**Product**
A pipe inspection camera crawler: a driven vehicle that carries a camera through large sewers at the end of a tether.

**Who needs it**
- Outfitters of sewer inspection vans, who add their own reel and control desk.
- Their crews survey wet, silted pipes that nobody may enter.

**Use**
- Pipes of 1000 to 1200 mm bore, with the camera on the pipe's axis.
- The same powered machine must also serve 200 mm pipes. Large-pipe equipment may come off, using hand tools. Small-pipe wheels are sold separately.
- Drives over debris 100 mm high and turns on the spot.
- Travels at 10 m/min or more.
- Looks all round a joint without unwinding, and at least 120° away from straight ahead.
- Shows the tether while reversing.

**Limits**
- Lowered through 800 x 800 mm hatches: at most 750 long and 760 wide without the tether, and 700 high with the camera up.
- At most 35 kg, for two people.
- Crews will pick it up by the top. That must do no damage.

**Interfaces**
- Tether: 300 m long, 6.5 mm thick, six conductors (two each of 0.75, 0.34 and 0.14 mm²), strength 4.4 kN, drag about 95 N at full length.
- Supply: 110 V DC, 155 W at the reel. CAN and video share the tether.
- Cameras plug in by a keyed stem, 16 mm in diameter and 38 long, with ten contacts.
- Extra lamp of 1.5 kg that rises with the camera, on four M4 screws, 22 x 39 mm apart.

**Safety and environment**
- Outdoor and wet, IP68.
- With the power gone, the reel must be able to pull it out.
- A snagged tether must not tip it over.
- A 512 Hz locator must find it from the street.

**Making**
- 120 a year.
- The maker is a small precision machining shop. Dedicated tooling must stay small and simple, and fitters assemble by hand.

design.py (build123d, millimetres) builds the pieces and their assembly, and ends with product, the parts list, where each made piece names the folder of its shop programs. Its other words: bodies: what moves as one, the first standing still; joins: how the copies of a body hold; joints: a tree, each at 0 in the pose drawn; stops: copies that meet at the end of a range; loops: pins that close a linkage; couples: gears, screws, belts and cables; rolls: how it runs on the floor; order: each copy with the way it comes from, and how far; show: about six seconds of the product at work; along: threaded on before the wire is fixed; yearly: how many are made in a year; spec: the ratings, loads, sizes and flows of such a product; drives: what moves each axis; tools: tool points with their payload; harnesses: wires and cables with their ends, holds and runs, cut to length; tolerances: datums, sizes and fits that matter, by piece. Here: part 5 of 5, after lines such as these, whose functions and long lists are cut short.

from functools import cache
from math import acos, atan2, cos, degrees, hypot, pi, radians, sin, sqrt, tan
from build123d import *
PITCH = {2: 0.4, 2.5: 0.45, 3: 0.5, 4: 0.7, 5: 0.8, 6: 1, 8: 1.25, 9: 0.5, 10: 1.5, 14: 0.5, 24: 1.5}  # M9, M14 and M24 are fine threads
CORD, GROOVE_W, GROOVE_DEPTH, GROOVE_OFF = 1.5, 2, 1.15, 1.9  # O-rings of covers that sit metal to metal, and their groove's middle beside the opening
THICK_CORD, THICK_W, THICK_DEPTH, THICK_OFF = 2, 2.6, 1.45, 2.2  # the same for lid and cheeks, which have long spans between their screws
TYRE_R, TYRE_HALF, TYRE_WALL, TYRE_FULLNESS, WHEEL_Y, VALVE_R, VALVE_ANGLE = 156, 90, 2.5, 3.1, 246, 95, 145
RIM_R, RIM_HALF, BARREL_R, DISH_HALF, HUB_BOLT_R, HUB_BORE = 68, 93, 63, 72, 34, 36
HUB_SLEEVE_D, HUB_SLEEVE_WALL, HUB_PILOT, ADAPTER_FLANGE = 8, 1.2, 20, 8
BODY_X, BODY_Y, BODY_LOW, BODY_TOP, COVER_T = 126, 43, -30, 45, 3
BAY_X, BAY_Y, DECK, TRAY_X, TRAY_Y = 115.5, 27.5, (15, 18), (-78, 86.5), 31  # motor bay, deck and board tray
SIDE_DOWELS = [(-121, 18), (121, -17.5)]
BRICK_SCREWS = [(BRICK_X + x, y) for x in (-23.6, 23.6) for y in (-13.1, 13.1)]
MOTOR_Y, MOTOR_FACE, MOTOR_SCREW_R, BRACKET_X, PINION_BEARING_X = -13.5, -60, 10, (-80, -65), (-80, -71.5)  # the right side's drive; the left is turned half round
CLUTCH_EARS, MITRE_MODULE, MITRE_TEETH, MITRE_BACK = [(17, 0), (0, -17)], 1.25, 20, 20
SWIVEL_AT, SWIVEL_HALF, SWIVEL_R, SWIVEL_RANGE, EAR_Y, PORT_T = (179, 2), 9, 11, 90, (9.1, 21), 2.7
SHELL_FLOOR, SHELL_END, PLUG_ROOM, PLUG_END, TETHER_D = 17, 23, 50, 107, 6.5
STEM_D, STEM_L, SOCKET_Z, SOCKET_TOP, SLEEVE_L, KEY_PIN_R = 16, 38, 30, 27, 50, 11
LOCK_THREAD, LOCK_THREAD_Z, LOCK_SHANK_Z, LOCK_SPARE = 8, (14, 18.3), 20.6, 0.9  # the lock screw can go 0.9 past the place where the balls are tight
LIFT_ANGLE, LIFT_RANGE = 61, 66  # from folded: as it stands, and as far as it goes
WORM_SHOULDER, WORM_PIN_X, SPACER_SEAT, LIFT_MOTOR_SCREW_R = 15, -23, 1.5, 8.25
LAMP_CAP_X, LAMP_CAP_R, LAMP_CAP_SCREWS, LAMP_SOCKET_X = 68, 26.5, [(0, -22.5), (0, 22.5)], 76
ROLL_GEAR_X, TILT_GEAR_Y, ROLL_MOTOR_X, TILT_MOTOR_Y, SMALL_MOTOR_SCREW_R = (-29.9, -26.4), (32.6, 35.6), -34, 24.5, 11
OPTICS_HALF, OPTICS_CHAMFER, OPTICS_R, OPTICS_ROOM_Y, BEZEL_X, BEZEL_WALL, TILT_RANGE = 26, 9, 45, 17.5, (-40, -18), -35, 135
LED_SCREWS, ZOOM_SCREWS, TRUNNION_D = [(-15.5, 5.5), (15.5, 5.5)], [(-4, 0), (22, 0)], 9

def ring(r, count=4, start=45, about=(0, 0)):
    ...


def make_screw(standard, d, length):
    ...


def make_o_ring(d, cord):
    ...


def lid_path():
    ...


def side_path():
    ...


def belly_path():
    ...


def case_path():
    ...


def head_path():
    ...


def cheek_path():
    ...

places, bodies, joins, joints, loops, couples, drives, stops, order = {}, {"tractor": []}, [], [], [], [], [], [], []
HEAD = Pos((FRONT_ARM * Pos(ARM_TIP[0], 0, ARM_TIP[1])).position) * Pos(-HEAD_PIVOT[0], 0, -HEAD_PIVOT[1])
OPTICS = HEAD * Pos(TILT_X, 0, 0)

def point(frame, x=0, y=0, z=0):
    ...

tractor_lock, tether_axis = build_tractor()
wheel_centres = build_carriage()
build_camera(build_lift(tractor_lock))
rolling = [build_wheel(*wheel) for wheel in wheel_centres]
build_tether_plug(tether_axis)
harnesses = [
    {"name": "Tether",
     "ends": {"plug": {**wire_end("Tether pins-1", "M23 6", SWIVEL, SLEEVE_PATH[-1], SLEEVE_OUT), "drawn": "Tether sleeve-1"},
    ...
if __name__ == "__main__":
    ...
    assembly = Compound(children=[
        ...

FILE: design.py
        *[place * make_o_ring(17.5, 1.5) for place in places["O-ring 17.5x1.5"]],  # O-ring 17.5x1.5
        *[place * make_o_ring(22, 1.5) for place in places["O-ring 22x1.5"]],  # O-ring 22x1.5
        *[place * make_o_ring(25.5, 1.5) for place in places["O-ring 25.5x1.5"]],  # O-ring 25.5x1.5
        *[place * make_o_ring(28, 1) for place in places["O-ring 28x1"]],  # O-ring 28x1
        *[place * make_o_ring(32.5, 1.5) for place in places["O-ring 32.5x1.5"]],  # O-ring 32.5x1.5
        *[place * make_o_ring(36, 1.5) for place in places["O-ring 36x1.5"]],  # O-ring 36x1.5
        *[place * make_o_ring(45.5, 1.5) for place in places["O-ring 45.5x1.5"]],  # O-ring 45.5x1.5
        *[place * make_o_ring(6, 1.5) for place in places["O-ring 6x1.5"]],  # O-ring 6x1.5
        *[place * make_o_ring(7.5, 1) for place in places["O-ring 7.5x1"]],  # O-ring 7.5x1
        *[place * make_screw("ISO4026", 2.5, 5) for place in places["Set screw M2.5x5"]],  # Set screw M2.5x5
        *[place * make_screw("ISO4026", 8, 8) for place in places["Set screw M8x8"]],  # Set screw M8x8
    ])

# ---------------------------------------------------------------- product

ALUMINIUM, STAINLESS, SHEET, GEAR_STEEL = "aluminium 6061-T6", "stainless steel 303", "stainless steel 304", "alloy steel 42CrMo4"
BRONZE, BRASS, HARD_STAINLESS = "phosphor bronze", "brass C360", "stainless steel 420"
ANODISED, BLACK, DARK, BRIGHT, SATIN = "anodised aluminium", "#1c1e24 anodised", "#3c3e42 anodised", "stainless steel", "#77787a stainless steel"
BALLOON_WHEEL = "polyurethane balloon wheel 30 cm, 0.17 bar, 55 kg"
DRIVE_MOTOR = "brushless gear motor 26 mm, 36 V 30 W, Hall encoder, planetary gearbox 134:1, 3.5 N m, 4.6 peak"
LIFT_MOTOR = "DC gear motor 22 mm, 12 V 15 W, encoder, planetary gearbox 316:1, 1.5 N m, 2.2 peak, cross-drilled shaft"
CAMERA_MOTOR = "flat DC gear motor 26 x 21.5 (size 2619), 12 V 1 W, encoder, spur gearbox 207:1, 0.1 N m, 0.18 peak"
CLUTCH = "electromagnetic tooth clutch 26 mm, 12 V 3 W, 5 N m"
COUPLING = "jaw coupling 32 x 38, 92 Shore A, 7.5 N m, bores 12 with keyway"
GAS_SPRING = "gas spring 4/12, stroke 30, 100 N, with eyes"
SLIP_RING = "capsule slip ring 12.5 mm, 6 ways, 2 A"


def made(folder, material, finish, **more):
    return {"folder": folder, "material": material, "finish": finish, **more}


def bought(name, material, finish, grams, **more):
    return {"bought": name, "material": material, "finish": finish, "grams": grams, **more}


def standard(name, material=SHEET, finish=BRIGHT):
    return {"bought": name, "material": material, "finish": finish}


def cord_ring(path, shore, cord=CORD):
    return bought(f"nitrile O-ring of {shore} Shore A, {int(path.length / pi - cord)} bore, {cord} cord, laid in its groove", "rubber NBR", "black rubber", round(path.length * cord ** 2 / 1000, 1))


def thread(male, d, start, end, at=(0, 0)):
    return {"male": male, "d": d, "pitch": PITCH[d], "from": [*at, start], "to": [*at, end]}


product = {
    "name": "Pipe inspection camera crawler",
    "yearly": 120,  # crawlers sold with both lift and large-pipe carriage
    "pieces": {
        "Body": made("body", ALUMINIUM, ANODISED),
        "Side cover": made("side_cover", STAINLESS, BRIGHT),
        "Belly cover": made("belly_cover", ALUMINIUM, ANODISED),
        "Lid": made("lid", ALUMINIUM, BLACK),
        "Sonde cap": made("sonde_cap", "phenolic laminate", "#c4bca6 plastic"),
        "Axle": made("axle", HARD_STAINLESS, BRIGHT),
        "Drive axle": made("drive_axle", HARD_STAINLESS, BRIGHT),
        "Axle gear": made("axle_gear", STAINLESS, BRIGHT),
        "Side idler": made("side_idler", BRONZE, "bronze"),
        "Idler pin": made("idler_pin", STAINLESS, BRIGHT),
        "Motor bracket": made("motor_bracket", ALUMINIUM, ANODISED),
        "Pinion spacer": made("pinion_spacer", STAINLESS, BRIGHT),
        "Clutch spacer": made("clutch_spacer", STAINLESS, BRIGHT),
        "Motor plate": made("motor_plate", ALUMINIUM, ANODISED),
        "Middle wheel hub": made("middle_wheel_hub", STAINLESS, BRIGHT),
        "Middle wheel tyre": made("middle_wheel_tyre", "rubber NBR", "#34373b rubber"),
        "Wheel washer": made("wheel_washer", STAINLESS, BRIGHT),
        "Swivel": made("swivel", STAINLESS, BRIGHT, threads=[thread(True, 24, SHELL_END - 7, SHELL_END)]),
        "Hollow pin": made("hollow_pin", STAINLESS, BRIGHT),
        "Port plug": made("port_plug", STAINLESS, BRIGHT, threads=[thread(True, 14, 0, -PORT_T)]),
        "Hinge fork": made("hinge_fork", STAINLESS, BRIGHT),
        "Tether plug": made("tether_plug", STAINLESS, BRIGHT),
        "Plug nut": made("plug_nut", STAINLESS, BRIGHT, threads=[thread(False, 24, SHELL_END - 9.5, SHELL_END - 1)]),
        "Socket sleeve": made("socket_sleeve", STAINLESS, BRIGHT),
        "Lock ring": made("lock_ring", HARD_STAINLESS, BRIGHT),
        "Lock screw": made("lock_screw", STAINLESS, BRIGHT, threads=[thread(True, LOCK_THREAD, *LOCK_THREAD_Z)]),
        "Lock plate": made("lock_plate", ALUMINIUM, BLACK),
        "Lift plug": made("lift_plug", SHEET, BRIGHT),
        "Cradle plate": made("cradle_plate", SHEET, BRIGHT),
        "Cradle beam": made("cradle_beam", ALUMINIUM, DARK),
        "Drop plate": made("drop_plate", ALUMINIUM, ANODISED),
        "Drop cover": made("drop_cover", ALUMINIUM, ANODISED),
        "Pinion shaft": made("pinion_shaft", HARD_STAINLESS, BRIGHT),
        "Drop idler": made("drop_idler", GEAR_STEEL, "steel"),
        "Drop pin": made("drop_pin", STAINLESS, BRIGHT),
        "Output gear": made("output_gear", GEAR_STEEL, "steel"),
        "Wheel shaft": made("wheel_shaft", HARD_STAINLESS, BRIGHT),
        "Bearing cap": made("bearing_cap", STAINLESS, BRIGHT),
        "Output flange": made("output_flange", ALUMINIUM, ANODISED),
        "Input flange": made("input_flange", ALUMINIUM, ANODISED),
        "Wheel adapter": made("wheel_adapter", ALUMINIUM, ANODISED, threads=[thread(False, 5, WHEEL_Y - DISH_HALF, WHEEL_Y - DISH_HALF - ADAPTER_FLANGE, at) for at in ring(HUB_BOLT_R, start=0)]),
        "Hub sleeve": made("hub_sleeve", ALUMINIUM, ANODISED),
        "Front block": made("front_block", ALUMINIUM, ANODISED),
        "Plug plate": made("plug_plate", SHEET, BRIGHT),
        "Rail": made("rail", SHEET, BRIGHT),
        "Right rail": made("right_rail", SHEET, BRIGHT),
        "Rail hub": made("rail_hub", SHEET, BRIGHT),
        "Mount bar": made("mount_bar", ALUMINIUM, ANODISED),
        "Front arm": made("front_arm", SHEET, SATIN),
        "Cross shaft": made("cross_shaft", STAINLESS, BRIGHT),
        "Pivot collar": made("pivot_collar", STAINLESS, BRIGHT),
        "Pivot shaft": made("pivot_shaft", HARD_STAINLESS, BRIGHT),  # from bar that is sold quenched and tempered
        "Worm": made("worm", GEAR_STEEL, "steel"),
        "Worm spacer": made("worm_spacer", STAINLESS, BRIGHT),
        "Arm foot": made("arm_foot", ALUMINIUM, ANODISED),
        "Left pivot cone": made("left_pivot_cone", ALUMINIUM, ANODISED),
        "Right pivot cone": made("right_pivot_cone", ALUMINIUM, ANODISED),
        "Rear arm": made("rear_arm", ALUMINIUM, ANODISED),
        "Arm lid": made("arm_lid", ALUMINIUM, ANODISED),
        "Cable elbow": made("cable_elbow", ALUMINIUM, ANODISED),
        "Spring stud": made("spring_stud", STAINLESS, BRIGHT),
        "Lift head": made("lift_head", ALUMINIUM, ANODISED),
        "Head cover": made("head_cover", SHEET, BRIGHT),
        "Socket plate": made("socket_plate", ALUMINIUM, ANODISED),
        "Lamp cap": made("lamp_cap", ALUMINIUM, ANODISED),
        "Camera stem": made("camera_stem", STAINLESS, BRIGHT),
        "Bearing ring": made("bearing_ring", STAINLESS, SATIN),
        "Roll gear": made("roll_gear", BRASS, "brass"),
        "Roll pinion": made("roll_pinion", STAINLESS, BRIGHT),
        "Tilt pinion": made("tilt_pinion", STAINLESS, BRIGHT),
        "Pinion cage": made("pinion_cage", BRONZE, "bronze"),
        "Pinion housing": made("pinion_housing", ALUMINIUM, ANODISED),
        "Fork": made("fork", ALUMINIUM, ANODISED),
        "Cheek": made("cheek", ALUMINIUM, ANODISED),
        "Cheek cap": made("cheek_cap", STAINLESS, SATIN),
        "Idler post": made("idler_post", STAINLESS, BRIGHT),
        "Tilt idler": made("tilt_idler", BRASS, "brass"),
        "Small idler": made("small_idler", BRONZE, "bronze"),
        "Tilt gear": made("tilt_gear", BRONZE, "bronze"),
        "Drive trunnion": made("drive_trunnion", STAINLESS, BRIGHT),
        "Trunnion": made("trunnion", STAINLESS, BRIGHT),
        "Optics housing": made("optics_housing", ALUMINIUM, ANODISED),
        "Bezel": made("bezel", STAINLESS, SATIN),
        "Camera chassis": made("camera_chassis", ALUMINIUM, ANODISED),
        "Block gasket": made("block_gasket", "rubber NBR", "#8c9094 rubber"),
        "Arm gasket": made("arm_gasket", "rubber NBR", "#8c9094 rubber"),
        "Lamp gasket": made("lamp_gasket", "rubber NBR", "#8c9094 rubber"),
        "Bezel gasket": made("bezel_gasket", "rubber NBR", "#8c9094 rubber"),
        "Power board": made("power_board", "FR4", "green"),
        "Control board": made("control_board", "FR4", "green"),
        "Lift board": made("lift_board", "FR4", "green"),
        "Camera board": made("camera_board", "FR4", "green"),
        "LED board": made("led_board", "FR4", "green"),
        "Balloon tyre": bought(BALLOON_WHEEL, "TPU", "#a9b0b8 plastic", 800),
        "Wheel hub": bought(BALLOON_WHEEL, "PP", "#c6c8c6 plastic", 470),
        "Hub bush": bought(BALLOON_WHEEL, "PA6", "#3f444c plastic", 27),
        "Tyre valve": bought(BALLOON_WHEEL, "PA6", "black plastic", 3),
        "Drive gearmotor": bought(DRIVE_MOTOR, "steel", "blackened steel", 290, threads=[thread(False, 3, 0, -6, at) for at in ring(MOTOR_SCREW_R)]),
        "Drive gearmotor shaft": bought(DRIVE_MOTOR, "steel", "steel", 5),
        "Lift gearmotor": bought(LIFT_MOTOR, "steel", "blackened steel", 165, threads=[thread(False, 2, 0, -6, at) for at in ring(LIFT_MOTOR_SCREW_R)]),
        "Lift gearmotor shaft": bought(LIFT_MOTOR, "steel", "steel", 4.4),
        "Camera gearmotor": bought(CAMERA_MOTOR, "PBT-GF30", "black plastic", 28, threads=[thread(False, 2, 0, -6, at) for at in ring(SMALL_MOTOR_SCREW_R, 2)]),
        "Camera gearmotor shaft": bought(CAMERA_MOTOR, "steel", "steel", 0.7),
        "Clutch coil": bought(CLUTCH, "steel", "zinc steel", 40, threads=[thread(False, 3, BAY_Y, BAY_Y - 5, (x, -z)) for x, z in CLUTCH_EARS]),
        "Clutch rotor": bought(CLUTCH, "steel", "steel", 45),
        "Clutch mitre gear": bought("hardened mitre gear, module 1.25, 20 teeth, bore 14", "steel", "steel", 16),
        "Motor mitre gear": bought("hardened mitre pinion, module 1.25, 20 teeth, shank 12, bore 6 with flat", "steel", "steel", 23),
        "Worm wheel": bought("throated worm wheel, module 1.5, 28 teeth, aluminium bronze CuAl10Ni, bore 16 with two keyways", "aluminium bronze", "bronze", 160),
        "Coupling hub": bought(COUPLING, ALUMINIUM, BLACK, 32),
        "Coupling spider": bought(COUPLING, "TPU", "#e3c21f plastic", 5),
        "Gas spring tube": bought(GAS_SPRING, SHEET, "black paint", 32),
        "Gas spring rod": bought(GAS_SPRING, SHEET, BRIGHT, 9),
        "Lip seal 12": bought("pressure shaft seal BABSL 12x22x6, sprung lip and dirt lip, 10 bar", "rubber NBR", "black rubber", 4),
        "Lip seal 20": bought("radial shaft seal DIN 3760 AS 20x28x6, sprung lip and dirt lip", "rubber NBR", "black rubber", 4),
        "Side O-ring": cord_ring(side_path(), 70),
        "Belly O-ring": cord_ring(belly_path(), 70),
        "Lid O-ring": cord_ring(lid_path(), 50, THICK_CORD),
        "Drop O-ring": cord_ring(case_path(), 70),
        "Head O-ring": cord_ring(head_path(), 50),
        "Cheek O-ring": cord_ring(cheek_path(), 50, THICK_CORD),
        "Pivot bush": bought("flanged polymer plain bush 8 x 10 x 7", "PA6", "dark grey plastic", 0.4),
        "Short bush": bought("flanged polymer plain bush 8 x 10 x 4", "PA6", "dark grey plastic", 0.3),
        "Main bush": bought("flanged polymer plain bush 16 x 18 x 12", "PA6", "dark grey plastic", 1.2),
        "Socket contacts": bought("keyed connector insert, 10 pins, 3 A, solder cups", "PBT-GF30", "black plastic", 3),
        "Stem contacts": bought("keyed connector insert, 10 sockets, 3 A, solder cups", "PBT-GF30", "black plastic", 2),
        "Tether pins": bought("connector insert, 6 pins, 5 A 125 V, solder cups", "PBT-GF30", "black plastic", 3),
        "Tether sockets": bought("connector insert, 6 sockets, 5 A 125 V, solder cups", "PBT-GF30", "black plastic", 3),
        "Lamp socket": bought("sealed lamp socket with leads, 3 A", "PBT-GF30", "black plastic", 2),
        "Slip ring case": bought(SLIP_RING, "PC", "black plastic", 5),
        "Slip ring rotor": bought(SLIP_RING, "PC", "black plastic", 1),
        "Zoom camera block": bought("block camera, 10x optical zoom, autofocus, 12 V 2.5 W", "PC", "black plastic", 95, threads=[thread(False, 2, -18, -14, at) for at in ZOOM_SCREWS]),
        "Window": bought("sapphire window 28 x 2", "glass", "clear", 5),
        "Lamp window": bought("glass window 11.4 x 1.5", "glass", "clear", 0.4),
        "Laser window": bought("glass window 6.9 x 1", "glass", "clear", 0.1),
        "Laser": bought("laser diode module 650 nm 1 mW, 12 V, 6 x 12", BRASS, "brass", 2),
        "Rear camera": bought("sealed colour camera with three LEDs, 12 V 1.5 W", SHEET, SATIN, 20),
        "Sonde coil": bought("512 Hz sonde coil on a ferrite rod 5 x 32, 12 V", "copper", "copper", 7),
        "Converter": bought("isolated DC-DC converter 150 W, 43 to 160 V in, 36 V out, quarter brick with leads", ALUMINIUM, "black plastic", 68,
                            threads=[thread(False, 3, 0, 7, at) for at in BRICK_SCREWS]),
        "Fill valve": bought("capped fill valve M5", SHEET, BRIGHT, 5, threads=[thread(True, 5, 0, -5)]),
        "Vent cap": bought("pressure port cap M5", "PA6", "black plastic", 1, threads=[thread(True, 5, 0, -4)]),
        "Cable gland": bought("cable gland M8 x 1.25, IP68, for 3.5 to 5 mm cable", BRASS, "nickel", 7, threads=[thread(True, 8, 0, -3.5)]),
        "Cable clip": bought("nylon P-clip for 4.5 mm cable", "PA6", "white plastic", 0.4),
        "Lock ball": bought("BALL 4", HARD_STAINLESS, BRIGHT, 0.3),
        "Lock nut M5": bought("ISO7040 M5", SHEET, BRIGHT, 1.5),
        "Washer M8": bought("ISO7089 M8", SHEET, BRIGHT, 1.8),
        "Large washer M5": bought("large washer DIN 9021 for M5", SHEET, BRIGHT, 1.5),
        "Circlip 17": bought("retaining ring DIN 471 17x1", "spring steel", "steel", 0.8, flexible=True),
        "Circlip 8": bought("retaining ring DIN 471 8x0.8", "spring steel", "steel", 0.2, flexible=True),
        "Disc spring 17": bought("disc spring 27.7 x 17.3 x 0.4, 80 N", "spring steel", "steel", 1.2, flexible=True),
        "Disc spring 8": bought("disc spring DIN 2093 C 16, 16 x 8.2 x 0.4, 155 N", "spring steel", "steel", 0.5, flexible=True),
        "Tether sleeve": bought("steel-braided rubber sleeve 13 x 7, potted to the plug", "rubber CR", "black rubber", 60),
        "Circlip 12": bought("stainless retaining ring DIN 471 12x1", HARD_STAINLESS, BRIGHT, 0.5, flexible=True),
        "Axle bush": bought("flanged polymer plain bush 8 x 10 x 3", "PA6", "dark grey plastic", 0.3),
        "Shim ring": bought("shim ring DIN 988 16x22x0.5", "steel", "steel", 0.7),
        "Circlip 22": bought("retaining ring DIN 472 22x1", "spring steel", "steel", 1.1, flexible=True),
        "Shim ring 17": bought("shim ring DIN 988 17x24x0.5", "steel", "steel", 0.9),
        "Shim ring 8": bought("shim ring DIN 988 8x14x0.5", "steel", "steel", 0.4),
        "Rest buffer": bought("FOOT 10x6", "rubber NBR", "black rubber", 0.6),
        "Washer M4": bought("ISO7089 M4", SHEET, BRIGHT, 0.3),
        "Washer M6": bought("ISO7089 M6", SHEET, BRIGHT, 1),
        "Bearing 6002 inner ring": standard("BEARING 6002", HARD_STAINLESS),
        "Bearing 6002 outer ring": standard("BEARING 6002", HARD_STAINLESS),
        "Bearing 608 inner ring": standard("BEARING 608", HARD_STAINLESS),
        "Bearing 608 outer ring": standard("BEARING 608", HARD_STAINLESS),
        "Bearing 6700 inner ring": standard("ball bearing 6700, 10 x 15 x 3", HARD_STAINLESS),
        "Bearing 6700 outer ring": standard("ball bearing 6700, 10 x 15 x 3", HARD_STAINLESS),
        "Bearing 6800 inner ring": standard("BEARING 6800", HARD_STAINLESS),
        "Bearing 6800 outer ring": standard("BEARING 6800", HARD_STAINLESS),
        "Bearing 6801 inner ring": standard("BEARING 6801", HARD_STAINLESS),
        "Bearing 6801 outer ring": standard("BEARING 6801", HARD_STAINLESS),
        "Bearing 6804 inner ring": standard("BEARING 6804", HARD_STAINLESS),
        "Bearing 6804 outer ring": standard("BEARING 6804", HARD_STAINLESS),
        "Bearing 688 inner ring": standard("BEARING 688", HARD_STAINLESS),
        "Bearing 688 outer ring": standard("BEARING 688", HARD_STAINLESS),
        "Bearing 7900 inner ring": standard("angular contact ball bearing 7900, 10 x 22 x 6", HARD_STAINLESS),
        "Bearing 7900 outer ring": standard("angular contact ball bearing 7900, 10 x 22 x 6", HARD_STAINLESS),
        "Bearing MR85 inner ring": standard("ball bearing MR85, 5 x 8 x 2", HARD_STAINLESS),
        "Bearing MR85 outer ring": standard("ball bearing MR85, 5 x 8 x 2", HARD_STAINLESS),
        "Bearing MR95 inner ring": standard("ball bearing MR95, 5 x 9 x 2.5", HARD_STAINLESS),
        "Bearing MR95 outer ring": standard("ball bearing MR95, 5 x 9 x 2.5", HARD_STAINLESS),
        "Bearing RB2008 inner ring": standard("crossed roller bearing RB2008, 20 x 36 x 8", HARD_STAINLESS),
        "Bearing RB2008 outer ring": standard("crossed roller bearing RB2008, 20 x 36 x 8", HARD_STAINLESS),
        "Button screw M3x5": standard("ISO7380 M3x5"),
        "Button screw M3x6": standard("ISO7380 M3x6"),
        "Button screw M4x16": standard("ISO7380 M4x16"),
        "Button screw M5x10": standard("ISO7380 M5x10"),
        "Button screw M6x10": standard("ISO7380 M6x10"),
        "Cap screw M2.5x25": standard("ISO4762 M2.5x25"),
        "Cap screw M2.5x5": standard("ISO4762 M2.5x5"),
        "Cap screw M2.5x6": standard("ISO4762 M2.5x6"),
        "Cap screw M2.5x8": standard("ISO4762 M2.5x8"),
        "Cap screw M2x4": standard("ISO4762 M2x4"),
        "Cap screw M2x5": standard("ISO4762 M2x5"),
        "Cap screw M3x16": standard("ISO4762 M3x16"),
        "Cap screw M3x20": standard("ISO4762 M3x20"),
        "Cap screw M3x35": standard("ISO4762 M3x35"),
        "Cap screw M4x12": standard("ISO4762 M4x12"),
        "Cap screw M4x16": standard("ISO4762 M4x16"),
        "Cap screw M5x20": standard("ISO4762 M5x20"),
        "Cap screw M6x16": standard("ISO4762 M6x16"),
        "Cap screw M6x20": standard("ISO4762 M6x20"),
        "Countersunk screw M2.5x10": standard("ISO10642 M2.5x10"),
        "Countersunk screw M2.5x12": standard("ISO10642 M2.5x12"),
        "Countersunk screw M2.5x6": standard("ISO10642 M2.5x6"),
        "Countersunk screw M2.5x8": standard("ISO10642 M2.5x8"),
        "Countersunk screw M2x10": standard("ISO10642 M2x10"),
        "Countersunk screw M2x12": standard("ISO10642 M2x12"),
        "Countersunk screw M2x6": standard("ISO10642 M2x6"),
        "Countersunk screw M2x8": standard("ISO10642 M2x8"),
        "Countersunk screw M3x10": standard("ISO10642 M3x10"),
        "Countersunk screw M3x12": standard("ISO10642 M3x12"),
        "Countersunk screw M3x8": standard("ISO10642 M3x8"),
        "Countersunk screw M5x12": standard("ISO10642 M5x12"),
        "Countersunk screw M5x20": standard("ISO10642 M5x20"),
        "Dowel 2.5x10": standard("ISO2338 2.5x10"),
        "Dowel 2.5x12": standard("ISO2338 2.5x12"),
        "Dowel 2x6": standard("ISO2338 2x6"),
        "Dowel 3x6": standard("ISO2338 3x6"),
        "Dowel 3x8": standard("ISO2338 3x8"),
        "Dowel 4x12": standard("ISO2338 4x12"),
        "Dowel 4x16": standard("ISO2338 4x16"),
        "Dowel 5x12": standard("ISO2338 5x12"),
        "Dowel 5x24": standard("ISO2338 5x24"),
        "Hexagon bolt M8x20": standard("ISO4017 M8x20"),
        "Hub stud M5x170": standard("ROD M5x170"),
        "Key 3x3x12": standard("parallel key DIN 6885 A 3x3x12"),
        "Key 5x5x22": standard("parallel key DIN 6885 A 5x5x22", "steel", "steel"),
        "Key 4x4x8": standard("parallel key DIN 6885 A 4x4x8"),
        "Key 5x5x20": standard("parallel key DIN 6885 A 5x5x20"),
        "Key 6x6x14": standard("parallel key DIN 6885 A 6x6x14"),
        "O-ring 10x1.5": standard("ORING 10x1.5", "rubber NBR", "black rubber"),
        "O-ring 13.5x1.5": standard("ORING 13.5x1.5", "rubber NBR", "black rubber"),
        "O-ring 13x1.5": standard("ORING 13x1.5", "rubber NBR", "black rubber"),
        "O-ring 15x1.5": standard("ORING 15x1.5", "rubber NBR", "black rubber"),
        "O-ring 17.5x1.5": standard("ORING 17.5x1.5", "rubber NBR", "black rubber"),
        "O-ring 22x1.5": standard("ORING 22x1.5", "rubber NBR", "black rubber"),
        "O-ring 25.5x1.5": standard("ORING 25.5x1.5", "rubber NBR", "black rubber"),
        "O-ring 28x1": standard("ORING 28x1", "rubber NBR", "black rubber"),
        "O-ring 32.5x1.5": standard("ORING 32.5x1.5", "rubber NBR", "black rubber"),
        "O-ring 36x1.5": standard("ORING 36x1.5", "rubber NBR", "black rubber"),
        "O-ring 45.5x1.5": standard("ORING 45.5x1.5", "rubber NBR", "black rubber"),
        "O-ring 6x1.5": standard("ORING 6x1.5", "rubber NBR", "black rubber"),
        "O-ring 7.5x1": standard("ORING 7.5x1", "rubber NBR", "black rubber"),
        "Set screw M2.5x5": standard("ISO4026 M2.5x5"),
        "Set screw M8x8": standard("ISO4026 M8x8"),
    },
    "bodies": bodies, "joins": joins, "joints": joints, "loops": loops, "couples": couples, "drives": drives, "order": order,
    "stops": stops, "harnesses": harnesses,
    "rolls": {"along": [-1, 0, 0], "wheels": rolling},
    "tools": [{"on": "Lift head-1", "at": point(HEAD, LAMP_CAP_X, 0, SOCKET_TOP), "payload_kg": 1.5},  # the lamp module, in place of the cap; about 3 kg with the camera
              {"on": "Window-1", "at": point(OPTICS, BEZEL_X[0] + 0.5), "payload_kg": 0}],
    "tolerances": {"Body": {"features": [{"at": [s * x, s * (BODY_Y - 2), z], "d": 3, "position": 0.04} for x, z in SIDE_DOWELS for s in (-1, 1)]},
                   "Side cover": {"features": [{"at": [x, BODY_Y + 2, z], "d": 3.03, "position": 0.04} for x, z in SIDE_DOWELS]}},
    "spec": {"grams": 26000, "volts": 110, "watts": 155, "ip": 68, "use": "outdoor, wet"},
    "show": [{"move": {"roll": 400}, "seconds": 2}, {"move": {"lift": -LIFT_ANGLE}, "seconds": 1.2}, {"move": {"lift": 0}, "seconds": 1.2},
             {"light": True, "seconds": 0.3}, {"move": {"tilt": 90}, "seconds": 0.8}, {"move": {"camera roll": 360}, "seconds": 1.8}, {"move": {"tilt": 0}, "seconds": 0.7}],
}
